I visited a supplier that sells robot units to machine builders, who fit them into closed laser welding cells. It wants a floor-mounted six-axis laser welding robot arm, delivered with its welding head and supply lines on, 400 a year. The cabinets for control, laser and cooling water exist already.

The arm must reach 1,454 mm from the base axis to the wrist centre, carry 10 kg at the tool flange and repeat within ±0.08 mm. Axis speeds are 169°/s for the first three, then 301, 220 and 743°/s. The base turns ±170° and the tool ±210°. Tools load the fourth and fifth axes with up to 20 N m each, and the sixth with 11 N m.

The builders' hoists allow 220 kg for the dressed arm. Their plinth gives the fixed base and its sockets 550 by 400 mm, with four M16 bolts on a 260 mm square. Existing tools need a 62 mm pilot, eight M4 threads on a 56 mm circle, a 4 mm pin and a clear 44 mm bore.

The laser gives 1.5 kW at 1,080 nm through a QBH plug; water comes at 4 bar, with argon for shielding. The beam must be able to oscillate, to bridge gaps. A wire spool of 270 by 100 mm, bore 52, rides along, and some builders add their own wire feeder on the arm.

Cells run two shifts among spatter and dust: IP54 for the body, IP67 for the wrist. Cables in the joints should last three years. ISO 10218-1 applies: the first three axes must be halted mechanically from full speed with full load. The laser must drop out if the fibre is unplugged or the head overheats. Position must survive a power cut. Operators must renew whatever spatter fouls without opening the optics.

The works cost should stay near €12,000, cabinets excluded. We machine, cut gears, grind, paint and assemble in house, and have regular suppliers for castings, forgings, extrusions, mouldings, sheet metal, printed parts, springs and electronics.

## Design

**What the shoulder has to hold**

I start with the stretched arm, because that sizes most of the robot. The shoulder axis sits 170 mm ahead of the base axis and 459 mm up. The upper arm is 614 mm long, and the forearm runs 640 mm to the wrist centre on a line 200 mm above the elbow axis. Reach is 170 + 614 + √(640² + 200²) = 1,454 mm. With the forearm on the elbow axis itself, the same lengths give 1,424 mm, which is short, and the forearm's roll drive would run into the elbow's hub. The rise solves both.

The flange is 100 mm beyond the wrist centre, so 10 kg there loads the shoulder with 10 × 9.81 × 1.384 = 136 N m. The arm and head add about 445 N m by my link budgets, 580 N m in all. A 1.8 kW servo gives 5.7 N m; through 121:1 and about 84 % efficiency that is 580 N m, on a reducer rated at 600. There is no margin. A balancer would buy some, but it adds a cylinder, two pivots and upkeep, and the cost aim decides against it. Instead I keep mass off the far end. A kilogram in the forearm, 1.1 m out, costs the shoulder 11 N m, so elbow, forearm and wrist are aluminium A356. The base is cast iron, and the turret and upper arm are ductile iron, where stiffness matters more than weight.

The upper arm hangs on one side of the turret. A fork would need a second bearing and line-bored seats; the cycloidal reducers bring main bearings made to carry an arm alone.

At 400 a year I sand-cast the links. Dies would have to be paid back over few pieces, and pressure dies can't form closed hollow arms; weldments would need jigs and stress relief. Sand asks for 1.5° of draft, 2.5 mm of stock on machined faces, and openings that hold the cores. Flat lids are laser-cut, and the head's blocks are milled from bar.

**Seven leads through a turning base**

Power and signals must cross ±170° at the base. A motor on that axis would block the way, so it stands 90 mm aside and drives a hollow reducer through 20 and 70 teeth: 32.54 × 3.5 = 114:1. At 169°/s it turns at 3,210 rpm; it may do 3,500. The stretched arm has an inertia of about 85 kg m², so the 1,220 N m peak reaches full speed in about 0.2 s.

One thick cable through the middle is simplest, but twist strains a sheath in proportion to its radius. I use seven loose 9 mm leads instead, 27 mm across together, inside a 42 mm tube. They are clipped under the base's deck and, after a slack arch, at the back of the turret. That leaves the middle lead 562 mm free, and the shortest 522. The twist is 170° / 0.562 m = 302°/m, or 326 in the shortest, and the middle lead's sheath shears 4.5 × 2.97 / 562 = 2.4 %. One 27 mm jacket would see 7 %.

From the turret a 20 mm harness climbs the arm's outer side, with loops round shoulder and elbow. The loops bend on 66 to 80 mm, as little as 3.3 of its diameters. One jacket would want about 7.5, so the harness is eight loose leads of 4 to 6 mm in a soft sleeve, each sealed singly in the glands at its ends: 66 / 6 = 11 diameters.

The sockets go in a box at the back. The base is then 324 mm wide and 479 long over its sockets. A box on the side would make it 479 wide, and the plinth allows 400.

**A hollow wrist, and its price**

The elbow uses a 1 kW servo and 121:1, rated at 245 N m; I estimate a need of just over 200. Forearm roll uses a hollow strain wave unit, 50:1 behind a 30:48 belt, so that the wrist motors' leads pass through its middle. I put those motors inside the forearm. Behind the elbow they would balance it better, but their shafts would fill that bore. Wrist bend has a 100:1 strain wave unit behind a 1:1 belt.

The tool needs a clear 44 mm bore, so its motor can't sit on the flange axis. A belt, a bevel pair and a spur pinion turn a ring gear round the bore: 64/20 × 26/14 × 74/14 = 31.4:1. The 0.64 N m motor gives 20 N m, about 17 after losses. The price is backlash. I plan for 3 minutes of arc with lapped gears, an eccentric pinion cartridge and shims. The beam lies 148 mm off the axis, so that is 0.13 mm, or ±0.065 mm. Bending the wrist also rolls the bevels, and the controller must correct for it.

All three wrist axes use one type of 200 W servo, and base and shoulder share another type: three motor types for six axes, for the sake of cost.

**Light, water and wire**

The fibre enters the head sideways. A fold mirror turns the beam down through a lens of 70 mm focal length, two galvanometer mirrors oscillate it, and a second fold mirror sends it through a lens of 200 mm. The protective window lies in a drawer with two thumb screws, so no lens or mirror has to come out when it is renewed. With the drawer out, the lens above would lie open to the slot, so a second window of the same kind is fixed under the lens, at the cost of a little light. Water passes the fibre's plug, the head's body and the lens block in turn.

A relay on the head's board lets the laser fire only while two temperature probes read under 60 °C. The fibre socket's contacts form a separate loop. The head stands out far enough to circle the forearm when the wrist is straight.

The supply bundle hangs in two sprung saddles. The fibre leaves it early and runs in a free loop of 150 mm radius. The spool rides on the turret, and two insulated pads on the elbow wait for a builder's feeder.

**Running into the end**

At full speed the stretched arm carries ½ × 85 × 2.95² = 370 J about the base axis. A soft 25 mm steel pin with a polyurethane sleeve stops it, and bends in doing so. Shoulder and elbow meet polyurethane blocks 40 and 20 mm thick. At the base, even 20 mm blocks on both sides of a stop would meet the turret's 16 mm lug 12° early, (20 + 8) / 130 mm, and leave only ±168°. After a hard blow the turret must come off to change the pin.

**Building and servicing it**

The turret with its reducer goes on the base first, then the shoulder drive and upper arm. The elbow is built aside and bolted on complete, then the forearm, wrist, wrist motors and belts, and last the head, spool and hangers. The trunk's clips are tightened with the base at zero, where the leads lie untwisted. Each belt slides over one open-sided pulley before the second goes on, and slots set its tension. Grease rooms have a nipple and a plug. A 5 mm gauge pin zeroes each axis. Eye bolts for 140 and 75 kg lift the turret and the elbow in the works. The whole robot, at 183 kg, would overload them, so they come out once their links are bolted on, and set screws close their threads. The robot itself needs slings.

**Against the note**

- Reach: met, 1,454 mm.
- Payload: not shown; my budgets leave nothing to spare, even with its centre at the flange, so the arm must be weighed. The shoulder needs 580 N m of 580 with the head and 10 kg besides. If the head counts within the 10 kg, about 60 N m is free, or 50 with the note's 20 N m on the wrist, which puts the load 104 mm farther out. If it doesn't, that load needs 590, which takes a stronger shoulder servo and, should the arm outweigh its budget by 10 N m, a stronger reducer too; the buyer must say which counts.
- Repeatability: to be tested. Tool backlash alone may use ±0.065 of the ±0.08 mm. At full reach the base's gears, with 0.24 mm of play, may add 0.24 / 70 / 32.54 × 1,454 = 0.15 mm, or ±0.077, so that pair must mesh closer.
- Speeds: met. Motors run at 3,210, 3,410, 3,410, 4,010, 3,670 and 3,890 rpm, against limits of 3,500 for the first three and 4,500 for the rest.
- Base range: met by the joint and its inner leads, ±170°. Whether the outer supply bundle, which comes up from the floor, follows that far is to be tested.
- Tool range: missed with the wrist bent. The joint turns ±210°, but with this head only while the wrist is about straight, and the plugged-in fibre narrows it further. I must ask the buyer how far this head has to turn with the wrist bent. Whether its hoses follow ±210° with the wrist straight is to be tested.
- Tool moments: met if the head counts within the load, 36, 31 and 17 N m rated. If it doesn't, its own 60 / (9.81 × 1.384) = 4.4 kg, some 0.13 m off the tool axis, adds 5.6 N m to the note's 11. That is 16.6 of 17, so the head must be weighed.
- Mass: met, 183 kg dressed by budget.
- Hoisting: missed; safe places for the slings have to be worked out, and the model has none yet.
- Plinth, bolts and tool face: met, 479 by 324 mm.
- Laser, water and argon connections: met, but the fibre must be rated for a 100 mm bend; one that needs 200 mm won't suit. Cooling at 1.5 kW is to be tested.
- Oscillation: met in layout; its width is to be tested.
- Spool and feeder: met for the spool. The feeder's pads are there, but its mass isn't in the shoulder's budget: each kilogram on the front pad adds 9.81 × 0.85 = 8 N m. The buyer must state it before the shoulder servo is settled.
- IP54 and IP67: IP54 is missed at the base, where 8 mm gaps under the foot and the open top of the cable tube lead to the battery board. A floor seal must be added, and a bush round the leads where they leave the socket box, since one in the tube would shorten their free length. The rest is to be tested.
- Cable life: to be tested, the harness loops first. The wrist motors' leads twist 190° in as little as 0.25 m, or 760°/m, and the trunk's type is rated for 360; they need a longer free run or a cable made for that twist.
- Mechanical stops: to be tested, after the blows on the shoulder's and elbow's blocks are worked out.
- Laser drop-out: met in layout, by two separate loops; to be tested with the laser.
- Position after a power cut: met, by a 3.6 V battery in the base.
- Window change: met, by the drawer, and the nozzle's tip unscrews; the fixed window above it keeps the lens covered while the drawer is out.
- Cost: not costed; quotes must be added up before release. Sand castings, shared motors, cut lids and the missing balancer serve it.

The places for the slings hold up the model's release, and so do the base's seals and gears, the wrist motors' leads, and the buyer's word on the payload, the feeder and the tool range.

design.py (build123d, millimetres) builds the pieces and their assembly, and ends with product, the parts list, where each made piece names the folder of its shop programs. Its other words: bodies: what moves as one, the first standing still; joins: how the copies of a body hold; joints: a tree, each at 0 in the pose drawn; couples: gears, screws, belts and cables; cables: drawn only; order: each copy with the way it comes from, and how far; show: about six seconds of the product at work; stands: false if it is held, hung or bolted down; mounted: what a wall, door or bench holds; yearly: how many are made in a year; spec: the ratings, loads, sizes and flows of such a product; drives: what moves each axis; tools: tool points with their payload; unit: two parts of one bought reducer or screw. Part 1 of 6:

FILE: design.py
"""Six-axis laser welding robot, 1,454 mm reach, with wobble head, wire spool and cable hangers."""

import functools
import math
from collections import namedtuple

from build123d import *


# ---------------------------------------------------------------- how sizes are written
# A side is "+X" to "-Z", a level is the coordinate along it, and a point gives the other two: (y, z), (x, z) or (x, y).
# An outline is a list of corners (u, v, radius). A turned section is its outside and inside as (diameter, z), z rising.
# A cut starts "over" above its level and ends "depth" below it. Kinds: drill, tap, ream, sink (counterbore), seat (milled round),
# bore (H7, with a lead-in), boss (a spigot left standing), flat (a face or pocket within an outline), tongue (an outline left standing) and slot (between two points).
Cut = namedtuple("Cut", "kind side level points d depth over", defaults=(0, 0, 0))
Turned = namedtuple("Turned", "outside inside edge", defaults=((), 0.5))
Gear = namedtuple("Gear", "module teeth shift backlash low high")
Screws = namedtuple("Screws", "body frame side level points m length standard", defaults=("ISO4762",))
WAY = {"+X": (1, 0, 0), "-X": (-1, 0, 0), "+Y": (0, 1, 0), "-Y": (0, -1, 0), "+Z": (0, 0, 1), "-Z": (0, 0, -1)}
PITCH = {3: 0.5, 4: 0.7, 5: 0.8, 6: 1, 8: 1.25, 10: 1.5, 12: 1.75}
CORE = {3: 2.5, 4: 3.3, 5: 4.2, 6: 5, 8: 6.8, 10: 8.5, 12: 10.2}  # tap drills
CLEAR = {3: 3.4, 4: 4.5, 5: 5.5, 6: 6.6, 8: 9, 10: 11, 12: 13.5, 16: 18}
HEAD = {3: 5.5, 4: 7, 5: 8.5, 6: 10, 8: 13, 10: 16, 12: 18}  # ISO 4762
KEY = {3: 2.5, 4: 3, 5: 4, 6: 5, 8: 6, 10: 8, 12: 10}
SINK = {3: 6, 4: 8, 5: 10, 6: 11, 8: 15, 10: 18}
AXIS = [(0, 0)]
STOCK, PRINT = 2.5, 25  # left on a casting's machined faces; length of a core's print
LEAD_IN = 0.5
SLIP, WIDE_SLIP = 0.03, 0.12  # off a spigot that is pushed into an H7 bore, and off one that is 90 across or more
LIGHT_PRESS, M5_PRESS, K6_PRESS, FLOAT = 0.012, 0.01, 0.004, 0.01  # interference of a large bearing's ring, of an m5 journal of 10 and of a K6 seat of 26; play of a ring that slides
NIP = 0.2  # gap that is left under a presser flange, so that its screws load the bearing's ring
ZERO_D = 5  # at each axis's zero one gauge pin enters a hole or groove in both links
PIN_PRESS, RUBBER_PRESS = 0.01, 0.2  # of a dowel, and of a seal or bush
PIN_SLIDE = 0.5  # each way, in the slot of a dowel that clocks a piece on its pilot
O_RING, O_RING_SQUEEZED, WASHER = 1.5, 1.2, 1.6
POINT = 0.6  # height of a drill's point, in radii
DRAFT = math.tan(math.radians(1.5))


def polar(radius, angle, centre=(0, 0)):
    return centre[0] + radius * math.cos(math.radians(angle)), centre[1] + radius * math.sin(math.radians(angle))


def ring(d, count, start=0, centre=(0, 0)):
    return [polar(d / 2, start + 360 * k / count, centre) for k in range(count)]


def grid(us, vs):
    return [(u, v) for u in us for v in vs]


def rect(u0, u1, v0, v1, radius=0):
    return [(u0, v0, radius), (u1, v0, radius), (u1, v1, radius), (u0, v1, radius)]


def square(centre, width, radius, turn=0):
    return [(*polar(width / math.sqrt(2), turn + 45 + 90 * k, centre), radius) for k in range(4)]


def moved(points, by):
    return [(p[0] + by[0], p[1] + by[1], *p[2:]) for p in points]


def steps(*lengths):
    """One side of a turned section, from lengths given as (diameter, from, to)."""
    return [point for d, low, high in lengths for point in ((d, low), (d, high))]


def corners(outline):
    """Each corner with its radius, the direction that reaches it, and the angle by which the outline turns there."""
    for a, b, c in zip(outline[-1:] + outline[:-1], outline, outline[1:] + outline[:1]):
        before, after = math.atan2(b[1] - a[1], b[0] - a[0]), math.atan2(c[1] - b[1], c[0] - b[0])
        yield b[:2], b[2], math.degrees(before), (math.degrees(after - before) + 180) % 360 - 180


def inset(outline, by):
    """A counter-clockwise outline, drawn in all round."""
    return [(*polar(by / math.cos(math.radians(turn / 2)), way + 90 + turn / 2, at), max(radius - math.copysign(1, turn) * by, 0) if radius else 0) for at, radius, way, turn in corners(outline)]


def segments(outline):
    """An outline's lines and arcs as (start, end, centre, angle); a line has no centre."""
    arcs = []
    for at, radius, way, turn in corners(outline):
        leg = radius * math.tan(math.radians(abs(turn) / 2))
        start = polar(-leg, way, at)
        arcs.append((start, polar(leg, way + turn, at), polar(math.copysign(radius, turn), way + 90, start), turn))
    pieces = [s for arc, following in zip(arcs, arcs[1:] + arcs[:1]) for s in (arc, (arc[1], following[0], None, 0))]
    return [s for s in pieces if math.dist(s[0], s[1]) > 1e-4]


def part_way(segment, fraction):
    start, end, centre, angle = segment
    if centre is None:
        return start[0] + (end[0] - start[0]) * fraction, start[1] + (end[1] - start[1]) * fraction
    return polar(math.dist(start, centre), bearing_of(centre, start) + angle * fraction, centre)


def bearing_of(a, b):
    return math.degrees(math.atan2(b[1] - a[1], b[0] - a[0]))


def pin_slot(at):
    """The ends of a dowel's slot, which points at the pilot's axis."""
    return [polar(s * PIN_SLIDE, bearing_of((0, 0), at), at) for s in (-1, 1)]


def on_outline(outline, wanted):
    """The points of an outline that lie nearest to the wanted ones."""
    along = [part_way(s, k / 100) for s in segments(outline) for k in range(100)]
    return [tuple(round(v, 1) for v in min(along, key=lambda p: math.dist(p, w))) for w in wanted]


def hull(a, ra, b, rb):
    """The outline round two circles."""
    way, lean = bearing_of(a, b), math.degrees(math.acos((ra - rb) / math.dist(a, b)))
    ends = ((b, rb, way - lean, 2 * lean), (a, ra, way + lean, 360 - 2 * lean))
    return [(*polar(r / math.cos(math.radians(arc / 4)), start + arc * k / 4, c), r) for c, r, start, arc in ends for k in (1, 3)]


def belt_span(teeth, n1, n2):
    """Distance between two pulleys under an endless belt."""
    r1, r2, span = n1 * BELT_PITCH / math.tau, n2 * BELT_PITCH / math.tau, teeth * BELT_PITCH / 2
    for _ in range(8):
        lean = math.asin((r1 - r2) / span)
        span = (teeth * BELT_PITCH - r1 * (math.pi + 2 * lean) - r2 * (math.pi - 2 * lean)) / (2 * math.cos(lean))
    return span


def spot(side, level, point=(0, 0)):
    u, v = point[:2]
    return Vector({"X": (level, u, v), "Y": (u, level, v), "Z": (u, v, level)}[side[-1]])


def facing(side, level, point=(0, 0), turn=0):
    """A place whose z looks out of that side, and whose x is turned from the side's first coordinate toward its second."""
    return Plane(spot(side, level, point), spot(side, 0, polar(1, turn)), WAY[side]).location


J2_AT = (170, 459)
ARM_LENGTH = 614
ELBOW_RISE = 200
FOREARM_LENGTH = 640
WRIST_LENGTH = 100
POSE = {"J1": 45, "J2": -45, "J3": 35, "J4": 0, "J5": 90, "J6": 0}  # from upper arm upright, forearm level, flange forward; forward and down count plus
RANGE = {"J1": (-170, 170), "J2": (-90, 155), "J3": (-150, 85), "J4": (-190, 190), "J5": (-105, 130), "J6": (-210, 210)}
BASE = Rot(0, 0, -POSE["J1"])
TURRET = Location()
ARM = Pos(J2_AT[0], 0, J2_AT[1]) * Rot(0, POSE["J2"], 0)
ELBOW = ARM * Pos(0, 0, ARM_LENGTH) * Rot(0, POSE["J3"], 0)
FOREARM = ELBOW * Pos(0, 0, ELBOW_RISE) * Rot(POSE["J4"], 0, 0)
WRIST = FOREARM * Pos(FOREARM_LENGTH, 0, 0) * Rot(0, POSE["J5"] - 90, 0)  # the flange looks along its -z
TOOL = WRIST * Rot(0, 0, -POSE["J6"])
LASER_AT = (15, 16)  # sets the head so far out that it turns all round the forearm when the wrist is straight
LASER = TOOL * Pos(*LASER_AT)

# ---------------------------------------------------------------- bought drives
Servo = namedtuple("Servo", "frame flange pcd screw pilot pilot_high shaft shaft_long length brake cap cap_d plug")
SERVO_LONG = Servo(110, 12, 130, 8, 95, 5, 19, 40, 150, 34, 24, 74, 20)  # J1, J2
SERVO_SHORT = SERVO_LONG._replace(length=115, brake=30)  # J3
SERVO_SMALL = Servo(60, 9, 70, 4, 50, 3, 11, 25, 100, 28, 16, 56, 8)  # J4, J5, J6
KEY_WIDE, KEY_TOP, KEYWAY_TOP = 6, 12, 12.3  # DIN 6885 key in the 19 shaft; its top and its keyway's from the axis
KEYWAY_WIDE = 6.06  # 6 D10, in J1's pinion, which slides on over the key; its set screw then locks it
SHAFT_SCREW, SHAFT_SCREW_IN, PLUG_LONG = 6, 13, 26
SHAFT_FLAT = 1  # depth of the flat that drives each pulley's D bore

# Cycloidal reducers; z runs from the flange's seat toward the output
Cycloid = namedtuple("Cycloid", "flange_d flange pcd count screw spigot_d spigot carrier_d out out_pcd out_count out_screw ratio")
RV1 = Cycloid(222, 18, 204, 12, 8, 182, 16, 150, 50, 112, 9, 10, 32.54)
RV2 = Cycloid(190, 20, 175, 12, 8, 160, 24, 140, 34, 110, 12, 10, 121)
RV3 = Cycloid(140, 18, 126, 12, 6, 113, 22, 100, 40, 72, 8, 8, 121)
RV1_BORE, RV1_HUB, RV1_HUB_PILOT, RV1_HUB_PCD = 54, 28, 62, 78
RV_BORE, RV_TAP, RV_INPUT_END = 34, 20, {RV2: 16, RV3: 17}
PILOT_DEEP = 3  # of the recess that centres a link on its reducer

# Strain wave units; z runs from the flange's seat toward the output
Wave = namedtuple("Wave", "flange_d flange pcd count screw body_d back front out out_d out_pcd out_screw ratio")
WAVE4 = Wave(110, 9, 102, 12, 4, 90, 36, 11, 12, 76, 52, 6, 50)  # size 25, hollow
WAVE5 = Wave(79, 8, 71, 8, 4, 63, 9, 24, 29, 48, 27, 5, 100)  # size 17
WAVE_TAP = 10
J5_PINS, J5_PIN_D, J5_PIN_IN = ring(38, 2, 90), 5, 6  # two dowels carry J5's torque; they are pressed into the wrist, and the reducer slides onto them
WAVE4_BORE, WAVE4_SHAFT, WAVE4_INPUT, WAVE4_INPUT_PCD, WAVE4_RECESS = 29, 35, 44, 35.5, 40

# HTD 3M belts, 9 wide: teeth of the belt, of the motor's pulley and of the driven one
BELT_PITCH, BELT_WIDE, BELT_BACK, BELT_LAND, BELT_TOOTH = 3, 9, 0.8, 0.38, 1.1
BELTS = {"J4": (121, 30, 48), "J5": (197, 30, 30), "J6": (256, 20, 64)}
PULLEY_FROM, PULLEY_FACE, PULLEY_FLANGE, PULLEY_HUB, PULLEY_HUB_D = 8, 9.4, 0.8, 6, 25  # the first from the motor's face
PULLEY_TOOTHED = PULLEY_FACE + 2 * PULLEY_FLANGE
HUB_SLIT, HUB_SCREW_AT, HUB_SCREW_SEAT, HUB_SCREW_LONG = 0.6, (8.5, PULLEY_TOOTHED + 3.2), 4.5, 12  # each hub is slit, and an M3 screw across the slit clamps it

# ---------------------------------------------------------------- stops
# A stop pad is a block of polyurethane, 95 Shore A; it leans on a cast block, and its ear is screwed to that block's end
StopPad = namedtuple("StopPad", "wide thick high")
J2_STOP_PAD, J3_STOP_PAD = StopPad(34, 40, 34), StopPad(26, 20, 27)
STOP_EAR, STOP_EAR_THICK, STOP_SCREW_AT, STOP_SCREW_LONG, STOP_TAP = rect(-8, 15, -7, 7, 6), 3, 8, 12, 10
STOP_WASHER = (9, 4.3, 0.8)
STOP_OVERRUN = 2  # a lug meets its pad so many degrees beyond the range


def stop_seat(pad, radius, lug_half, way, sense, centre=(0, 0)):
    """Where a pad leans on its block and which way it is pushed, from the lug's way at the end of the range and its sense of travel."""
    way += sense * STOP_OVERRUN
    return polar(lug_half + pad.thick, way + 90 * sense, polar(radius, way, centre)), way + 90 * sense


# ---------------------------------------------------------------- base
FOOT = rect(-215, 162, -162, 162, 8)
FOOT_HIGH, FOOT_RELIEF, BASE_PARTING = 26, 8, 18
FOOT_RELIEFS = [rect(-74, 52, -180, 180), rect(-230, 180, -56, 56)]
FOOT_BOLTS = grid((-130, 130), (-130, 130))  # M16 floor bolts
FOOT_DOWELS = [(100, -140), (-100, 140)]
DRUM_D, DRUM_TOP, BASE_WALL, DRUM_BLEND = 320, 149, 12, 8  # the base goes into a vise that opens 150
J1_SEAT = 150  # the turret's seat on the reducer's flange
DECK_LOW, DECK_TOP = 82, J1_SEAT - RV1.out
BOX_BACK, BOX_HALF, BOX_TOP = -283, 108, 140  # connector box
BOX_FACE = [(-BOX_HALF, 4, 14), (BOX_HALF, 4, 14), (BOX_HALF - 3, BOX_TOP, 14), (3 - BOX_HALF, BOX_TOP, 14)]
BOX_CORNERS = -140  # beside the drum its room reaches so far in, which keeps the walls even
BOX_SCREWS = grid((-70, 0, 70), (10, BOX_TOP - 6))
# J1's stop is a soft steel pin with a polyurethane sleeve, inside the drum; the turret's lug meets it beyond the range, and a blow at speed bends it
J1_STOP_AT, J1_STOP_D, J1_STOP_NECK, J1_STOP_SLEEVE, J1_STOP_BOSS = (130, 0), 25, 18, 26, 50
J1_STOP_UNDER, J1_STOP_FLOOR, J1_STOP_MOUTH, J1_STOP_SHOULDER, J1_STOP_TOP = 47, 55, 105, 145, 158
J1_STOP_PIN = Turned(steps((J1_STOP_D - SLIP, J1_STOP_FLOOR, J1_STOP_SHOULDER), (J1_STOP_NECK, J1_STOP_SHOULDER, J1_STOP_TOP)))
J1_LUG, J1_LUG_LOW = rect(-143, -110, -8, 8, 3), 151
J1_ZERO, J1_ZERO_PAD = [(-182, 0)], 149  # through the turret's skirt
TUBE_D, TUBE_TOP, TUBE_FLANGE = 50, 218, 5
TUBE_SCREWS = ring(64, 4, 45)
J1_TUBE = Turned(steps((76, DECK_LOW - TUBE_FLANGE, DECK_LOW), (TUBE_D - SLIP, DECK_LOW, TUBE_TOP)), steps((42, DECK_LOW - TUBE_FLANGE, TUBE_TOP)), 1)
J1_TUBE_CUTS = [Cut("drill", "-Z", DECK_LOW - TUBE_FLANGE, TUBE_SCREWS, CLEAR[5], TUBE_FLANGE + 1)]
J1_OUT_SCREWS = ring(RV1.out_pcd, RV1.out_count)
# The trunk through J1 is seven loose leads, six round one; a clip under the deck and one on the turret grip it
TRUNK_LEADS = ("J3 power", "first encoders", "wrist power", "J2 power", "J1 power", "brakes", "wrist encoders")
TRUNK_LEAD_D, TRUNK_BEND, TRUNK_LOW, TRUNK_SQUEEZE = 9, 72, 28, 1
TRUNK_CLIP_D, TRUNK_CLIP_REACH, TRUNK_CLIP_RISE, TRUNK_CLIP_HALF = 3 * TRUNK_LEAD_D - TRUNK_SQUEEZE, 28, 16, 8
BASE_CLIP_AT, BASE_CLIP_SEAT, BASE_CLIP_BOSS = (-105, TRUNK_CLIP_REACH), TRUNK_LOW + TRUNK_CLIP_RISE, 20
BASE_CUTS = [
    Cut("flat", "-Z", 0, inset(FOOT, -12), over=STOCK),
    Cut("flat", "-Z", FOOT_HIGH + 1, rect(-240, -60, FOOT[2][1] - 2, 186, 11), over=FOOT_HIGH + 1),  # datum edge, where the gate was
    Cut("drill", "-Z", 0, FOOT_BOLTS, CLEAR[16], FOOT_HIGH + 3),
    Cut("ream", "-Z", 0, FOOT_DOWELS, 12, FOOT_HIGH + 2),
    Cut("seat", "-Z", DECK_LOW, AXIS, 146, over=STOCK),
    Cut("bore", "-Z", DECK_LOW, AXIS, TUBE_D, 25),
    Cut("drill", "-Z", DECK_LOW, J1_OUT_SCREWS, CLEAR[10], 25),
    Cut("drill", "-Z", J1_STOP_UNDER, [J1_STOP_AT], CLEAR[10], J1_STOP_FLOOR - J1_STOP_UNDER + 1, 1),  # a bent stop pin is driven out through it
    Cut("tap", "-Z", DECK_LOW, TUBE_SCREWS, 5, 11),
    Cut("sink", "-Z", BASE_CLIP_SEAT, [BASE_CLIP_AT], BASE_CLIP_BOSS + 6, over=STOCK),
    Cut("tap", "-Z", BASE_CLIP_SEAT, [BASE_CLIP_AT], 6, 12),
    Cut("seat", "+Z", DECK_TOP + PILOT_DEEP, AXIS, 176, over=STOCK),
    Cut("bore", "+Z", DECK_TOP + PILOT_DEEP, AXIS, RV1.carrier_d, PILOT_DEEP),
    Cut("bore", "+Z", J1_STOP_MOUTH, [J1_STOP_AT], J1_STOP_D, J1_STOP_MOUTH - J1_STOP_FLOOR, 1),
    Cut("sink", "+Z", FOOT_HIGH, FOOT_BOLTS, 33, 2, 4),
    Cut("ream", "+Z", J1_ZERO_PAD, J1_ZERO, ZERO_D, 8),
    Cut("flat", "-X", BOX_BACK, inset(BOX_FACE, -4), over=STOCK),
    Cut("tap", "-X", BOX_BACK, BOX_SCREWS, 5, 12),
]

# Connector plate, with what it carries; points are (y, z)
PLATE, TERMINAL = 5, 1
Housing = namedtuple("Housing", "at long holes window")  # of a heavy-duty connector: length of its flange, of its hole pattern and of its window
SOCKETS, SOCKET_WIDE, SOCKET_PITCH, SOCKET_WINDOW = [Housing((-66, 72), 113, 103, 86), Housing((-12, 72), 93, 83, 65)], 43, 32, 35  # size 16B for motors and brakes; size 10B for encoders
SOCKET_SCREWS = [p for s in SOCKETS for p in moved(grid((-SOCKET_PITCH / 2, SOCKET_PITCH / 2), (-s.holes / 2, s.holes / 2)), s.at)]
SOCKET_WINDOWS = [moved(rect(-SOCKET_WINDOW / 2, SOCKET_WINDOW / 2, -s.window / 2, s.window / 2, 2), s.at) for s in SOCKETS]
BOARD, STANDOFF, STUD_IN, SOCKET_FLANGE = 1.6, 12, 5, 4
BATTERY_BOARD_AT, BATTERY_BOARD_SIZE = (56, 94), (66, 50)
BATTERY_BOARD_HOLES = grid((-29, 29), (-21, 21))
BATTERY_AT = (56, 42)
BATTERY_SCREWS = moved([(-33, 0), (33, 0)], BATTERY_AT)
EARTH_AT = (16, 24)
CONNECTOR_PLATE_CUTS = [
    Cut("drill", "+Z", PLATE, BOX_SCREWS, CLEAR[5], PLATE),
    Cut("tap", "+Z", PLATE, SOCKET_SCREWS, 4, PLATE + 2),
    Cut("tap", "+Z", PLATE, moved(BATTERY_BOARD_HOLES, BATTERY_BOARD_AT) + BATTERY_SCREWS, 3, PLATE + 2),
    Cut("tap", "+Z", PLATE, [EARTH_AT], 4, PLATE + 2),
]

# ---------------------------------------------------------------- turret
SKIRT_R, SKIRT_LOW = 188, 152
COLLAR = [(0, J1_SEAT - STOCK, 0), (114, J1_SEAT - STOCK, 0), (114, 161, 5), (176, 161, 4), (176, SKIRT_LOW, 1), (SKIRT_R, SKIRT_LOW, 0), (SKIRT_R, 175, 9), (175, 180, 6), (169, 196, 0), (168, 183, 0), (156, 172, 6), (114, 172, 5), (110, 212, 12), (0, 212, 0)]  # (radius, z)
CHAMBER_ROOF, CHAMBER_TOP = 199, 212
CHAMBER = [(0, 140, 0), (88.5, 140, 0), (87, CHAMBER_ROOF, 6), (31, CHAMBER_ROOF, 0), (31, 230, 0), (0, 230, 0)]  # for the gears
BOWL = [(166, 174, 174), (190, 176, 174), (215, 182, 174), (260, 199, 174), (305, 227, 170), (356, 256, 160), (400, 269, 151), (440, 273, 146), (470, 270, 144), (500, 260, 143)]  # z, front, half width
BOWL_BACK, BOWL_WALL, BOWL_RIM = -174, 11, 280
CHEEK_D, CHEEK_THICK, CHEEK_BOSS, WEB_NEAR, WEB_FAR = 200, 48, 15, 26, 43
BOWL_SIDE = [(-200, 175, 0), (200, 175, 0), (200, 254, 0), (62, 258, 40), (CHEEK_THICK - 2, 330, 60), (CHEEK_THICK - 2, 493, 0), (-3, 494.5, 0), (-32, 405, 200), (-106, BOWL_RIM - 106 * DRAFT, 90), (-200, BOWL_RIM - 200 * DRAFT, 0)]  # (y, z): the wall's sweep up to the cheek
BOWL_TOP = [(-250, BOWL_RIM, 0), (30, BOWL_RIM, 0), (30, 450, 0), (243, 450, 0), (243, 520, 0), (-250, 520, 0)]  # (x, z): the bowl is open above this
BOWL_PRINT = [(-200, 160, 0), (300, 160, 0), (300, 498, 0), (240, 498, 0), (240, 456, 0), (20, 456, 10), (10, 320, 10), (-200, 320, 0)]  # the bowl's cores stand so far out of its rim
CHEEK_WEB = [(42, 166, 0), (290, 166, 0), (290, 450, 0), (76, 450, 0), (37, 420, 8), (34, 370, 40)]
CHEEK_RIBS = [([(84, 166, 0), (96, 166, 0), (96, 330, 0), (84, 440, 0), (73, 440, 0), (84, 330, 0)], 3), (rect(116, 126, 166, 396), -14), (rect(120, 280, 328, 338), 8), (rect(120, 280, 236, 246), 8)]  # outline, and how far it reaches toward the motor
WEB_SHOULDER = rect(36, 72, 398, 432, 5)
J2_LUG_HALF = 15
J2_LUG, J2_ZERO = rect(J2_AT[0] - J2_LUG_HALF, J2_AT[0] + J2_LUG_HALF, 545, 590, 4), 119
J2_STOP_R, J2_STOP_TOP = 118, 78  # two blocks behind the web carry the pads that the arm's lug meets
J2_STOP_SEATS = [stop_seat(J2_STOP_PAD, J2_STOP_R, J2_LUG_HALF, 90 - end, sense, J2_AT) for end, sense in zip(RANGE["J2"], (1, -1))]
J2_STOPS = [square(polar(J2_STOP_PAD.wide / 2, push, at), J2_STOP_PAD.wide, 3, push) for at, push in J2_STOP_SEATS]
J2_STOP_SCREWS = [polar(STOP_SCREW_AT, push, at) for at, push in J2_STOP_SEATS]
J1_GEAR = Gear(2, 70, 0, 0.12, J1_SEAT + RV1_HUB, J1_SEAT + RV1_HUB + 14)
J1_PINION = Gear(2, 20, 0, 0.12, J1_GEAR.low, J1_GEAR.high + 2)
J1_MOTOR_WAY, J1_PAD = -67.5, 218
J1_MOTOR_AT = polar(J1_GEAR.module * (J1_GEAR.teeth + J1_PINION.teeth) / 2, J1_MOTOR_WAY)
J1_MOTOR_SCREWS = ring(SERVO_LONG.pcd, 4, J1_MOTOR_WAY + 45, J1_MOTOR_AT)
J1_CASE_SCREWS = ring(RV1.pcd, RV1.count, 15)
J1_GEAR_SCREWS = ring(RV1_HUB_PCD, 6)
J1_GEAR_BLANK = Turned(steps((J1_GEAR.module * (J1_GEAR.teeth + 2), J1_GEAR.low, J1_GEAR.high)), steps((RV1_HUB_PILOT, J1_GEAR.low, J1_GEAR.high)))
J1_GEAR_CUTS = [Cut("drill", "+Z", J1_GEAR.high, J1_GEAR_SCREWS, CLEAR[5], 15), Cut("sink", "+Z", J1_GEAR.high, J1_GEAR_SCREWS, SINK[5], 5)]
J1_PINION_TOP, J1_PINION_SET, J1_PINION_HUB = 208, 201, 34
J1_PINION_BLANK = Turned(steps((J1_PINION.module * (J1_PINION.teeth + 2), J1_PINION.low, J1_PINION.high), (J1_PINION_HUB, J1_PINION.high, J1_PINION_TOP)), steps((SERVO_LONG.shaft, J1_PINION.low, J1_PINION_TOP)))
J1_PINION_CUTS = [Cut("tap", "-X", -J1_PINION_HUB / 2, [(0, J1_PINION_SET)], 5, 10, 1)]
J1_SEAL = (TUBE_D, 72, 8)
J1_GREASE = [(-62, 20), (-36, 60)]  # each grease room has a nipple, and a plug that is taken out while it is filled
TRUNK_ARCH, TRUNK_ARCH_WAY, TURRET_CLIP_LEVEL = 284, 160, 262  # the trunk rises straight so far, and arches down into its clip at the back of the bowl
TRUNK_GRIP = polar(2 * TRUNK_BEND, TRUNK_ARCH_WAY)
TRUNK_BRACKET_AT, TRUNK_BRACKET_SEAT = (TRUNK_GRIP[0] + TRUNK_CLIP_RISE, TRUNK_GRIP[1] - TRUNK_CLIP_REACH), CHAMBER_TOP - 2  # an angle carries that clip; its foot lies in a recess
TRUNK_BRACKET_FOOT, TRUNK_BRACKET_HIGH, TRUNK_BRACKET_HALF, TRUNK_BRACKET_CORNER = 36, 62, 20, 7
TRUNK_BRACKET_RECESS = inset(rect(0, TRUNK_BRACKET_FOOT, -TRUNK_BRACKET_HALF, TRUNK_BRACKET_HALF, TRUNK_BRACKET_CORNER), -0.2)
TRUNK_BRACKET_SCREWS, TURRET_CLIP_AT = grid((25,), (-10, 10)), (0, TURRET_CLIP_LEVEL - TRUNK_BRACKET_SEAT)
TRUNK_BRACKET_CUTS = [Cut("drill", "+Z", PLATE, TRUNK_BRACKET_SCREWS, CLEAR[5], PLATE), Cut("tap", "-X", 0, [TURRET_CLIP_AT], 6, PLATE + 2)]
J2_CASE_SCREWS = ring(RV2.pcd, RV2.count, 0, J2_AT)
J2_MOTOR_SCREWS = ring(SERVO_LONG.pcd, 4, 45, J2_AT)
J2_GREASE = [polar(69, way, J2_AT) for way in (90, 180)]
EYE_AT, EYE_SEAT, EYE_PAD, NIPPLE_IN = (0, -169), 282, 40, 5.5  # an eye bolt lifts its own link in the works, not the robot; a set screw then closes its thread
BRACKET_SEAT = -186
BRACKET_PAD = rect(-37, 69, 194, 271, 11)
BRACKET_SCREWS = grid((-24, 56), (207, 258))
JUNCTION_FACE, JUNCTION = 218, rect(-110, 45, 196, 286, 14)  # harness junction box on the far side
JUNCTION_SCREWS = grid((-90, 25), (201.5, 280.5))
JUNCTION_GLAND, GLAND_D, GLAND_IN, GLAND_HIGH, GLAND_FLATS = (5, 241), 32, 10, 30, 36
JUNCTION_ROOM, JUNCTION_FLOOR, JUNCTION_WALL, JUNCTION_BLOCK = rect(-99, 34, 207, 275, 9), 176, 10, (-32.5, 241)  # the connector block shuts the window in its inner wall
HARNESS_D, CLIP_REACH, CLIP_RISE, CLIP_LEGS = 20, 19, 13, 2.2
# The harness's two connector blocks; a socket is its lead's diameter and its place
BLOCK_HIGH, BLOCK_COLLAR, BULKHEAD_FLANGE, BULKHEAD_BODY, BULKHEAD_HOLES = 22, 6, rect(-63, 63, -30, 30, 7), rect(-48, 48, -21, 21, 6), grid((-56, 56), (-22, 22))
TRUNK_SOCKETS = moved(AXIS + ring(31, 6, 180)[::-1], (-23, 0))
TURRET_SOCKETS = {**{lead: (TRUNK_LEAD_D, *at) for lead, at in zip(TRUNK_LEADS, TRUNK_SOCKETS)}, "J1": (11, 14, -10), "J1 encoder": (6, 14, 11), "J2": (11, 36, -10), "J2 encoder": (6, 36, 11)}
ELBOW_SOCKETS = {"harness": (HARNESS_D, 15, -17), "J3": (6, -9, 7.5), "J3 encoder": (5, -9, 22.5), "J4": (5, -22, 7.5), "J4 encoder": (4, -22, 22.5),
                 "J5": (5, -22, -7.5), "J5 encoder": (4, -9, -7.5), "J6": (5, -22, -22.5), "J6 encoder": (4, -9, -22.5)}
BLOCK_BODY, BLOCK_EARS = rect(-30, 30, -31, 31, 4), [(0, -37), (0, 37)]
TURRET_CUTS = [
    Cut("seat", "-Z", J1_SEAT, AXIS, 236, over=STOCK),
    Cut("bore", "-Z", J1_SEAT, AXIS, RV1.spigot_d, 20),
    Cut("bore", "-Z", CHAMBER_ROOF, AXIS, J1_SEAL[1], J1_SEAL[2] + LEAD_IN, 1),
    Cut("tap", "-Z", J1_SEAT, J1_CASE_SCREWS, 8, 15),
    Cut("ream", "-Z", SKIRT_LOW, J1_ZERO, ZERO_D, 28),
    Cut("flat", "+Z", J1_PAD, square(J1_MOTOR_AT, 112, 14, J1_MOTOR_WAY), over=STOCK),
    Cut("bore", "+Z", J1_PAD, [J1_MOTOR_AT], SERVO_LONG.pilot, 6),
    Cut("tap", "+Z", J1_PAD, J1_MOTOR_SCREWS, 8, 22),
    Cut("sink", "+Z", CHAMBER_TOP, J1_GREASE, 14, 2),
    Cut("tap", "+Z", CHAMBER_TOP - 2, J1_GREASE, 6, 13),
    Cut("flat", "+Z", TRUNK_BRACKET_SEAT, moved(TRUNK_BRACKET_RECESS, TRUNK_BRACKET_AT), over=STOCK),
    Cut("tap", "+Z", TRUNK_BRACKET_SEAT, moved(TRUNK_BRACKET_SCREWS, TRUNK_BRACKET_AT), 5, 10),
    Cut("sink", "+Z", EYE_SEAT, [EYE_AT], EYE_PAD + 10, over=STOCK),
    Cut("tap", "+Z", EYE_SEAT, [EYE_AT], 8, 16),
    Cut("seat", "+Y", CHEEK_THICK, [J2_AT], RV2.flange_d + 4, over=STOCK),
    Cut("bore", "+Y", CHEEK_THICK, [J2_AT], RV2.spigot_d, RV2.spigot + 1),
    Cut("tap", "+Y", CHEEK_THICK, J2_CASE_SCREWS, 8, 20),
    Cut("drill", "+Y", CHEEK_THICK, J2_CASE_SCREWS[2:8], CORE[8], CHEEK_THICK + 1),
    Cut("tap", "+Y", J2_STOP_TOP, J2_STOP_SCREWS, 4, STOP_TAP, 1),
    Cut("flat", "+Y", JUNCTION_FACE, inset(JUNCTION, -4), over=STOCK),
    Cut("tap", "+Y", JUNCTION_FACE, JUNCTION_SCREWS, 5, 11),
    Cut("flat", "+Y", JUNCTION_FLOOR, inset(JUNCTION_ROOM, 1.5), over=STOCK),
    Cut("tap", "+Y", JUNCTION_FLOOR, moved(BULKHEAD_HOLES, JUNCTION_BLOCK), 4, JUNCTION_WALL + 1.5),
    Cut("ream", "+Y", CHEEK_THICK - 4, moved([(0, J2_ZERO)], J2_AT), ZERO_D, CHEEK_THICK - 3),
    Cut("seat", "-Y", -CHEEK_BOSS, [J2_AT], 162, over=STOCK),
    Cut("bore", "-Y", -CHEEK_BOSS, [J2_AT], SERVO_LONG.pilot, 6),
    Cut("tap", "-Y", -CHEEK_BOSS, J2_MOTOR_SCREWS, 8, 16),
    Cut("tap", "-Y", -CHEEK_BOSS, J2_GREASE, 6, 8),
    Cut("drill", "-Y", -CHEEK_BOSS, J2_GREASE, CORE[6], 40),
    Cut("flat", "-Y", BRACKET_SEAT, inset(BRACKET_PAD, -4), over=STOCK),
    Cut("tap", "-Y", BRACKET_SEAT, BRACKET_SCREWS, 8, 14),
]
LID = 2  # sheet of the small covers
JUNCTION_COVER_CUTS = [Cut("drill", "+Z", LID, JUNCTION_SCREWS, CLEAR[5], LID), Cut("drill", "+Z", LID, [JUNCTION_GLAND], GLAND_D + 0.3, LID)]

# ---------------------------------------------------------------- upper arm; z runs from J2 to J3
ARM_PARTING = 124
ARM_ROWS = [(z, back, front, near, far, n, ARM_PARTING) for z, back, front, near, far, n in (
    (-92, -92, 92, 86, 138, 5), (20, -98, 89, 86, 139, 5), (90, -106, 70, 88, 148, (4.5, 4)), (170, -106, 54, 93, 167, (4, 3)), (270, -100, 43, 97, 180, (3.5, 2.6)),
    (356, -94, 41, 98, 181, (3.5, 2.6)), (456, -84, 50, 97, 168, (4, 3)), (542, -75, 64, 95, 148, (4.5, 4)), (600, -70, 70, 94, 140, 5), (684, -70, 70, 94, 140, 5))]
ARM_ENDS = dict(start=(92, "z"), end=(70, "z"))
ARM_ROOM = [(z, back, front, near, far, n, ARM_PARTING) for z, back, front, near, far, n in (
    (92, -96, 60, 99, 140, 3.5), (170, -98, 46, 101, 159, (4, 3)), (270, -93, 36, 104, 173, (3.5, 2.6)), (356, -87, 34, 105, 174, (3.5, 2.6)), (456, -77, 43, 104, 161, (4, 3)), (545, -68, 57, 102, 141, 4))]
J3_AT = (0, ARM_LENGTH)
J2_FACE = CHEEK_THICK + RV2.out
ELBOW_FAR = 52
J3_FACE = ELBOW_FAR + RV3.out
J2_OUT_SCREWS = ring(RV2.out_pcd, RV2.out_count)
J3_OUT_SCREWS = ring(RV3.out_pcd, RV3.out_count, 0, J3_AT)
J2_OUT_HEADS, J3_OUT_HEADS = J2_FACE + 34, J3_FACE + 21
J3_STOP_R, J3_LUG_HALF, J3_LUG_WAYS = 92, 12, (-120, -60)
ARM_LUGS = [(rect(-J2_LUG_HALF, J2_LUG_HALF, 104, 131, 4), 54), *((square(polar(J3_STOP_R, way, J3_AT), 2 * J3_LUG_HALF, 4, way), 62) for way in J3_LUG_WAYS)]  # the first stops J2, the others J3, and two hold zero holes: outline, near face
J3_ZERO = (94, -122)  # radius and angle
ARM_RECESSES = [(72, 104, (0, 0)), (102, J3_OUT_HEADS + STOCK, J3_AT)]  # in the far face of each hub: diameter, floor, place
ARM_CORE_HOLES, ARM_CORE_FACE, ARM_PLUG, ARM_PAD_ROUND = [(-28, 258), (-26, 350)], 183, 40, 2
ARM_CLIPS, ARM_CLIP_FACE = [(-12, 200), (-8, 410)], 183
ARM_CUTS = [
    Cut("seat", "-Y", J2_FACE - PILOT_DEEP, AXIS, 166, over=STOCK),
    Cut("bore", "-Y", J2_FACE - PILOT_DEEP, AXIS, RV2.carrier_d, PILOT_DEEP),
    Cut("seat", "-Y", J3_FACE - PILOT_DEEP, [J3_AT], 120, over=STOCK),
    Cut("bore", "-Y", J3_FACE - PILOT_DEEP, [J3_AT], RV3.carrier_d, PILOT_DEEP),
    Cut("drill", "-Y", J2_FACE, J2_OUT_SCREWS, CLEAR[10], 40),
    Cut("drill", "-Y", J3_FACE, J3_OUT_SCREWS, CLEAR[8], 36),
    Cut("ream", "-Y", ARM_LUGS[0][1], [(0, J2_ZERO)], ZERO_D, 8, 1),
    Cut("ream", "-Y", ARM_LUGS[1][1], [polar(*J3_ZERO, J3_AT)], ZERO_D, 8, 1),
    Cut("flat", "+Y", 100, rect(-36, 36, -116, -90.5, 11), over=40),  # where the gate was
    Cut("sink", "+Y", J2_OUT_HEADS, J2_OUT_SCREWS, SINK[10], over=28),
    Cut("sink", "+Y", J3_OUT_HEADS, J3_OUT_SCREWS, SINK[8], over=STOCK + 1),
    Cut("bore", "+Y", ARM_CORE_FACE, ARM_CORE_HOLES, ARM_PLUG, 8, 1),
    Cut("sink", "+Y", ARM_CLIP_FACE, ARM_CLIPS, 26, over=STOCK + 2),
    Cut("tap", "+Y", ARM_CLIP_FACE, ARM_CLIPS, 6, 10),
]

# ---------------------------------------------------------------- elbow; the origin is on J3, x runs along the forearm
ELBOW_D, ELBOW_NEAR = 166, -18
NECK_ROWS = [(*row, 0) for row in ((-56, 24, 56, -8, 40, 4), (-13, 40, 112, -17, 47, 5), (46, 60, 171, -30, 48, 5), (100, 86, 223, -36, 48, 5), (126, 86, 242, -46, 52, 5), (160, 94, 243, -56, 56, 5), (196, 98, 243, -59, 59, 5))]  # z, x, x, y, y, n
NECK_ROOM = [(24, 96, 136, -15, 38, 3), (50, 84, 163, -23, 41, 4), (100, 94, 212, -29, 41, 4), (131, 128, 230, -38, 43, 4)]
NECK_HOLE, NECK_SEAT, NECK_COVER_D = (120, 69), -36, 56
NECK_CORE_HOLE, NECK_CORE_FACE = (170, 104), 51  # the neck core's second print
NECK_SCREWS = ring(46, 6, 0, NECK_HOLE)
J4_AT = (0, ELBOW_RISE)
BARREL_D, BARREL_FRONT, BARREL_COLLAR_D, BARREL_COLLAR, J4_SEAT = 124, 245, 142, 16, 156
J4_ZERO, J4_ZERO_DEEP = [(0, 62), (0, 72)], 2  # a groove in each face
CASE_BACK, CASE_FLOOR, CASE_FRONT, CASE_RIM = 90, 113, 120, 9
J4_MOTOR_WAY = 187
J4_MOTOR_AT = polar(belt_span(*BELTS["J4"]), J4_MOTOR_WAY, J4_AT)
BELT_CASE = hull(J4_AT, 66, J4_MOTOR_AT, 48)
CASE_SCREWS = on_outline(inset(BELT_CASE, CASE_RIM / 2), moved([(62, 0), (20, 60), (20, -60), (-56, 48), (-48, -66), (-124, 28), (-121, -60), (-165, -15)], J4_AT))
J4_CASE_SCREWS = ring(WAVE4.pcd, WAVE4.count, 0, J4_AT)
J4_MOTOR_SCREWS = ring(SERVO_SMALL.pcd, 4, 45, J4_MOTOR_AT)
MOTOR_WASHER = (12, 4.3, 1.6)  # DIN 7349, over the slots
BELT_TAKE_UP = 1.5  # each way, in the motors' slots
J4_MOTOR_SLOTS = [[polar(s * BELT_TAKE_UP, J4_MOTOR_WAY, p) for s in (-1, 1)] for p in J4_MOTOR_SCREWS]
J3_CASE_SCREWS = ring(RV3.pcd, RV3.count)
J3_PLATE, J3_PLATE_D, J3_PLATE_SPIGOT = 12, 148, 104
J3_PLATE_SCREWS = [polar(66, 90 * k + lean) for k in range(4) for lean in (-16, 16)]
J3_MOTOR_SCREWS = ring(SERVO_SHORT.pcd, 4, 45)
J3_MOTOR_FACE = ELBOW_NEAR - J3_PLATE
J3_PLATE_BLANK = Turned(steps((J3_PLATE_SPIGOT - WIDE_SLIP, -4, 0), (J3_PLATE_D, 0, J3_PLATE)), steps((50, -4, J3_PLATE - 6), (SERVO_SHORT.pilot, J3_PLATE - 6, J3_PLATE)))
J3_PLATE_CUTS = [Cut("drill", "+Z", J3_PLATE, J3_PLATE_SCREWS, CLEAR[6], J3_PLATE + 1), Cut("sink", "+Z", J3_PLATE, J3_PLATE_SCREWS, SINK[6], 6), Cut("tap", "+Z", J3_PLATE, J3_MOTOR_SCREWS, 8, J3_PLATE + 3)]
ELBOW_LUG = square(polar(J3_ZERO[0] - 6, J3_ZERO[1]), 28, 4, J3_ZERO[1])
J3_STOP_TOP, J3_STOP_INWARD = 80, 22  # a dog on the hub's far side has a pad on each flank, for one of the arm's lugs
J3_STOP_SEATS = [stop_seat(J3_STOP_PAD, J3_STOP_R, J3_LUG_HALF, way + end, sense) for way, end, sense in zip(J3_LUG_WAYS, RANGE["J3"], (-1, 1))]
J3_STOP = [(*polar(along, push + 90, at), 2) for (at, push), flank in zip(J3_STOP_SEATS, ((J3_LUG_HALF, -J3_STOP_INWARD), (J3_STOP_INWARD, -J3_LUG_HALF))) for along in flank]
J3_STOP_SCREWS = [polar(STOP_SCREW_AT, push, at) for at, push in J3_STOP_SEATS]
J3_STOP_WEB = rect(50, 98, 30, 77, 4)  # backs the dog against the neck
PAD_OUTLINE, PAD_SCREWS, PAD_THICK = rect(-40, 40, -28, 28, 6), grid((-31, 31), (-19, 19)), 16  # insulated pads for a wire feeder
REAR_PAD_AT, REAR_PAD_SEAT, REAR_PAD_PLATE = (7, 12), 93, 10
REAR_PAD_SCREWS = [(-12, 0), (12, 0)]
FRONT_PAD_AT, FRONT_PAD_SEAT = (162, -4), 264
PAD_CUTS = [Cut("drill", "+Z", PAD_THICK, PAD_SCREWS, CLEAR[6], PAD_THICK + 1), Cut("sink", "-Z", 0, REAR_PAD_SCREWS, SINK[8], 7)]
PAD_PLATE_CUTS = [Cut("tap", "+Z", REAR_PAD_PLATE, PAD_SCREWS, 6, REAR_PAD_PLATE + 2), Cut("drill", "+Z", REAR_PAD_PLATE, REAR_PAD_SCREWS, CLEAR[6], REAR_PAD_PLATE)]
ELBOW_EYE_AT, ELBOW_EYE_SEAT = (70, 14), 88
ROD_FEET, ROD_D, ROD_IN, ROD_SET = [(214, -33, 270), (-68, 37, 76)], 10, 24, 8  # front and rear hanger; each rod stands plain in a reamed socket, under a set screw
ROD_SETS = [("+Y" if y > 0 else "-Y", y + math.copysign(ROD_D / 2 + ROD_SET, y), (x, z - ROD_IN / 2)) for x, y, z in ROD_FEET]
J3_GREASE = [(10, 0), (-6, 0)]
HOOD_SEAT, HOOD_BLOCK, HOOD_HALF = 64, (184, ELBOW_RISE), 58
HOOD_FLANGE, HOOD_SCREWS = square(HOOD_BLOCK, 2 * HOOD_HALF, 10), moved(grid((-50, 50), (-50, 50)), HOOD_BLOCK)

ELBOW_CUTS = [
    Cut("seat", "+Y", ELBOW_FAR, AXIS, RV3.flange_d + 4, over=STOCK),
    Cut("bore", "+Y", ELBOW_FAR, AXIS, RV3.spigot_d, RV3.spigot + 1),
    Cut("tap", "+Y", ELBOW_FAR, J3_CASE_SCREWS, 6, 14),
    Cut("tap", "+Y", J3_STOP_TOP, J3_STOP_SCREWS, 4, STOP_TAP, 1),
    Cut("flat", "+Y", HOOD_SEAT, inset(HOOD_FLANGE, -8), over=BARREL_COLLAR_D / 2 - HOOD_SEAT),
    Cut("bore", "+Y", NECK_CORE_FACE, [NECK_CORE_HOLE], ARM_PLUG, 8, 1),
    Cut("ream", "+Y", ELBOW_FAR - 6, [polar(*J3_ZERO)], ZERO_D, ELBOW_FAR - 5),
    *[Cut("tap", side, level, [at], 6, ROD_SET + 2) for side, level, at in ROD_SETS],
    Cut("tap", "+Y", HOOD_SEAT, HOOD_SCREWS + moved(BLOCK_EARS, HOOD_BLOCK), 4, 10),
    Cut("seat", "-Y", ELBOW_NEAR, AXIS, J3_PLATE_D + 4, over=10),
    Cut("bore", "-Y", ELBOW_NEAR, AXIS, J3_PLATE_SPIGOT, 5),
    Cut("tap", "-Y", ELBOW_NEAR, J3_PLATE_SCREWS, 6, 14),
    Cut("seat", "-Y", NECK_SEAT, [NECK_HOLE], NECK_COVER_D + 4, over=STOCK),
    Cut("tap", "-Y", NECK_SEAT, NECK_SCREWS, 3, 7),
    Cut("flat", "-X", CASE_BACK, inset(BELT_CASE, -3), over=STOCK + 3),
    Cut("seat", "-X", J4_SEAT, [J4_AT], WAVE4.flange_d + 2, over=J4_SEAT - CASE_FLOOR + STOCK),
    Cut("seat", "-X", CASE_FLOOR, [J4_MOTOR_AT], 76, over=STOCK),
    *[Cut("slot", "-X", CASE_FLOOR, ends, MOTOR_WASHER[0] + 1, over=CASE_FLOOR - CASE_BACK) for ends in J4_MOTOR_SLOTS],
    Cut("tap", "-X", CASE_BACK, CASE_SCREWS, 4, 10),
    Cut("tap", "-X", J4_SEAT, J4_CASE_SCREWS, 4, 9),
    Cut("sink", "-X", -ELBOW_D / 2, J3_GREASE, 12, 2, 1),
    Cut("tap", "-X", 2 - ELBOW_D / 2, J3_GREASE, 6, 8),
    Cut("drill", "-X", 2 - ELBOW_D / 2, J3_GREASE, CORE[6], 36),
    Cut("seat", "+X", BARREL_FRONT, [J4_AT], BARREL_COLLAR_D + 6, over=STOCK + 1),
    Cut("slot", "+X", BARREL_FRONT, moved(J4_ZERO, J4_AT), ZERO_D, J4_ZERO_DEEP),
    Cut("bore", "+X", BARREL_FRONT, [J4_AT], WAVE4.body_d - LIGHT_PRESS, BARREL_FRONT - J4_SEAT + 1),
    Cut("flat", "+X", CASE_FRONT, square(J4_MOTOR_AT, 70, 11), over=2 * STOCK),
    Cut("slot", "+X", CASE_FRONT, [polar(s * BELT_TAKE_UP, J4_MOTOR_WAY, J4_MOTOR_AT) for s in (-1, 1)], SERVO_SMALL.pilot + 0.2, CASE_FRONT - CASE_FLOOR + 0.5),
    *[Cut("slot", "+X", CASE_FRONT, ends, 5, CASE_FRONT - CASE_FLOOR + 0.5) for ends in J4_MOTOR_SLOTS],
    Cut("flat", "+Z", FRONT_PAD_SEAT, moved(rect(-44, 41, -38, 46, 6.5), FRONT_PAD_AT), over=ROD_FEET[0][2] + 1 - FRONT_PAD_SEAT),
    Cut("tap", "+Z", FRONT_PAD_SEAT, moved(PAD_SCREWS, FRONT_PAD_AT), 6, 9),
    Cut("flat", "+Z", REAR_PAD_SEAT, moved(inset(PAD_OUTLINE, -5), REAR_PAD_AT), over=REAR_PAD_PLATE + STOCK),
    Cut("tap", "+Z", REAR_PAD_SEAT, moved(REAR_PAD_SCREWS, REAR_PAD_AT), 6, 12),
    Cut("sink", "+Z", ELBOW_EYE_SEAT, [ELBOW_EYE_AT], 22, over=STOCK + 2),
    Cut("tap", "+Z", ELBOW_EYE_SEAT, [ELBOW_EYE_AT], 6, 15),
    *[Cut("ream", "+Z", z, [(x, y)], ROD_D, ROD_IN - 1, 1) for x, y, z in ROD_FEET],
]
NECK_COVER_CUTS = [Cut("drill", "+Z", LID, NECK_SCREWS, CLEAR[3], LID)]
BELT_COVER_SKIN = [(CASE_BACK + STOCK - 22.5 * math.sin(math.radians(a)), 14 * (1 - math.cos(math.radians(a))) ** 1.6 + a / 80) for a in range(0, 90, 11)]  # level, and how far the outline is drawn in
BELT_COVER_ROOM = [(CASE_BACK + STOCK, CASE_RIM), (80, CASE_RIM + 2), (75, 16)]
BELT_COVER_HEADS = CASE_BACK - 9
LINER_D, LINER_WALL, LINER_FROM, LINER_TO = 25, 1.5, 70, 264  # guards the cables in J4
LINER_HOLES, LINER_BUSH_SQUEEZE = {"J5": (4, -4), "J5 encoder": (-4, -4), "J6": (4, 4), "J6 encoder": (-4, 4)}, 1.4  # a bush shuts the liner's mouth round the wrist's leads
BELT_COVER_CUTS = [
    Cut("flat", "+X", CASE_BACK, inset(BELT_CASE, -3), over=STOCK),
    Cut("bore", "+X", 86, [J4_AT], LINER_D + 0.1, 16.5, 1),
    Cut("drill", "+X", CASE_BACK, CASE_SCREWS, CLEAR[4], 11),
    Cut("sink", "-X", BELT_COVER_HEADS, CASE_SCREWS, 9.5, over=12),
]
HOOD_OUTLINE = moved([(u * HOOD_HALF, v * HOOD_HALF, 20) for u, v in ((1, -0.54), (1, 0.54), (0.54, 1), (-0.54, 1), (-1, 0.54), (-1, -0.54), (-0.54, -1), (0.54, -1))], HOOD_BLOCK)
HOOD_SKIN, HOOD_ROOM = [(HOOD_SEAT, 0.2), (172, 3), (179, 4.5), (183, 8), (185, 14)], [(HOOD_SEAT - STOCK, 8.5), (175, 8.5), (180, 14)]  # level, and how far the outline is drawn in
HOOD_HEADS, HOOD_BOTTOM_HOLE, HOOD_REAR_HOLE, HOOD_SPOT_D, HOOD_WALL = HOOD_SEAT + 5, (HOOD_BLOCK[0], 152), (118, HOOD_BLOCK[1]), 44, 4  # the wall is so thick under the spot faces
REAR_BUSH_SEAT, HOOD_GLAND_SEAT = (middle - HOOD_HALF + HOOD_ROOM[0][1] - HOOD_WALL for middle in HOOD_BLOCK)
REAR_BUSH_D, REAR_BUSH_LONG, REAR_BUSH_SQUEEZE = 36, 8, 2
REAR_HOLES = {lead: (0.7 * (u + 15.5), 0.55 * v) for lead, (_, u, v) in ELBOW_SOCKETS.items() if lead != "harness"}  # the bush seals each lead in a hole of its own
HOOD_CUTS = [
    Cut("flat", "-Y", HOOD_SEAT, inset(HOOD_FLANGE, -8), over=STOCK),
    Cut("drill", "-Y", HOOD_SEAT, HOOD_SCREWS, CLEAR[4], 8),
    Cut("sink", "+Y", HOOD_HEADS, HOOD_SCREWS, 10, over=STOCK),
    *[cut for side, level, at, d in (("-Z", HOOD_GLAND_SEAT, HOOD_BOTTOM_HOLE, GLAND_D + 0.5), ("-X", REAR_BUSH_SEAT, HOOD_REAR_HOLE, REAR_BUSH_D)) for cut in (
        Cut("seat", side, level, [at], HOOD_SPOT_D, over=HOOD_WALL), Cut("seat", side, level, [at], d, HOOD_WALL + 0.5))],
]
J4_FACE = J4_SEAT + WAVE4.out
ROOT_FACE = BARREL_FRONT + 2
J4_BEARING = J4_SEAL = (70, WAVE4.body_d, 10)
SPINDLE_D, SPINDLE_NOSE, J4_BEARING_AT = J4_BEARING[0] + LIGHT_PRESS, ROOT_FACE + PILOT_DEEP, 224
SPINDLE_SHANK_D, SPINDLE_COLLAR_D, SPINDLE_COLLAR_AT = 68, 75, J4_BEARING_AT - 6
J4_SPINDLE = Turned(steps((WAVE4_RECESS - SLIP, J4_FACE - 2, J4_FACE), (SPINDLE_SHANK_D, J4_FACE, SPINDLE_COLLAR_AT), (SPINDLE_COLLAR_D, SPINDLE_COLLAR_AT, J4_BEARING_AT), (SPINDLE_D, J4_BEARING_AT, SPINDLE_NOSE)),
                    steps((WAVE4_BORE + 1, J4_FACE - 2, SPINDLE_NOSE)))
J4_OUT_SCREWS, ROOT_SCREWS = ring(WAVE4.out_pcd, 6, 30), ring(WAVE4.out_pcd, 6)
J4_OUT_HEADS = J4_FACE + 22
J4_SPINDLE_CUTS = [Cut("sink", "+Z", SPINDLE_NOSE, J4_OUT_SCREWS, SINK[6], SPINDLE_NOSE - J4_OUT_HEADS), Cut("drill", "-Z", J4_FACE, J4_OUT_SCREWS, CLEAR[6], 24), Cut("tap", "+Z", SPINDLE_NOSE, ROOT_SCREWS, 6, 16)]

# ---------------------------------------------------------------- forearm; the origin is on the J4 line above J3
J5_AT, TINE_R, TINE_LEAN = (FOREARM_LENGTH, 0), 47, 11.5
TINE_CORNERS = [polar(TINE_R * math.sqrt(2), a - TINE_LEAN, J5_AT) for a in (-45, 45)]
ARCH_TOP, ARCH_LOW = polar(264, 180 - TINE_LEAN, TINE_CORNERS[1]), polar(266, 180 - TINE_LEAN, TINE_CORNERS[0])
FOREARM_BACK = ROOT_FACE + 2
FOREARM_SIDE = [(FOREARM_BACK, -27, 28), (300, -27, 120), (*ARCH_LOW, 170), (*TINE_CORNERS[0], TINE_R), (*TINE_CORNERS[1], TINE_R), (*ARCH_TOP, 320), (FOREARM_BACK, ARCH_TOP[1] - 3, 42)]
FOREARM_HALF, FOREARM_RIM, FOREARM_CROWN, FOREARM_WALL = 89, 10, 2.5, 6
FORK_HALF, FORK_FROM, CHEEK_FACE, ROOT_INSIDE = 66, 436, 72, 262
ROOT_ROWS = [(ROOT_FACE - STOCK - 1.5, -71, 71, -73, 71, 2.1, 0), (262, -71, 71, -70, 70, 2.2, 0), (290, -68, 68, -52, 65, 2.6, 4), (330, -63, 63, -28, 60, 3.2, 12), (375, -58, 58, -15, 55, 4, 20), (FORK_FROM + 20, -54, 54, -13, 50, 4.5, 20)]
ROOT_ROOM = [(ROOT_INSIDE, -60, 60, -61, 50, 2.2, 0), (290, -59, 59, -44, 50, 2.6, 4), (330, -55, 55, -21, 50, 3.2, 12), (375, -51, 51, -9, 48, 4, 20), (FORK_FROM - 8, -48, 48, -8, 44, 4.5, 20)]
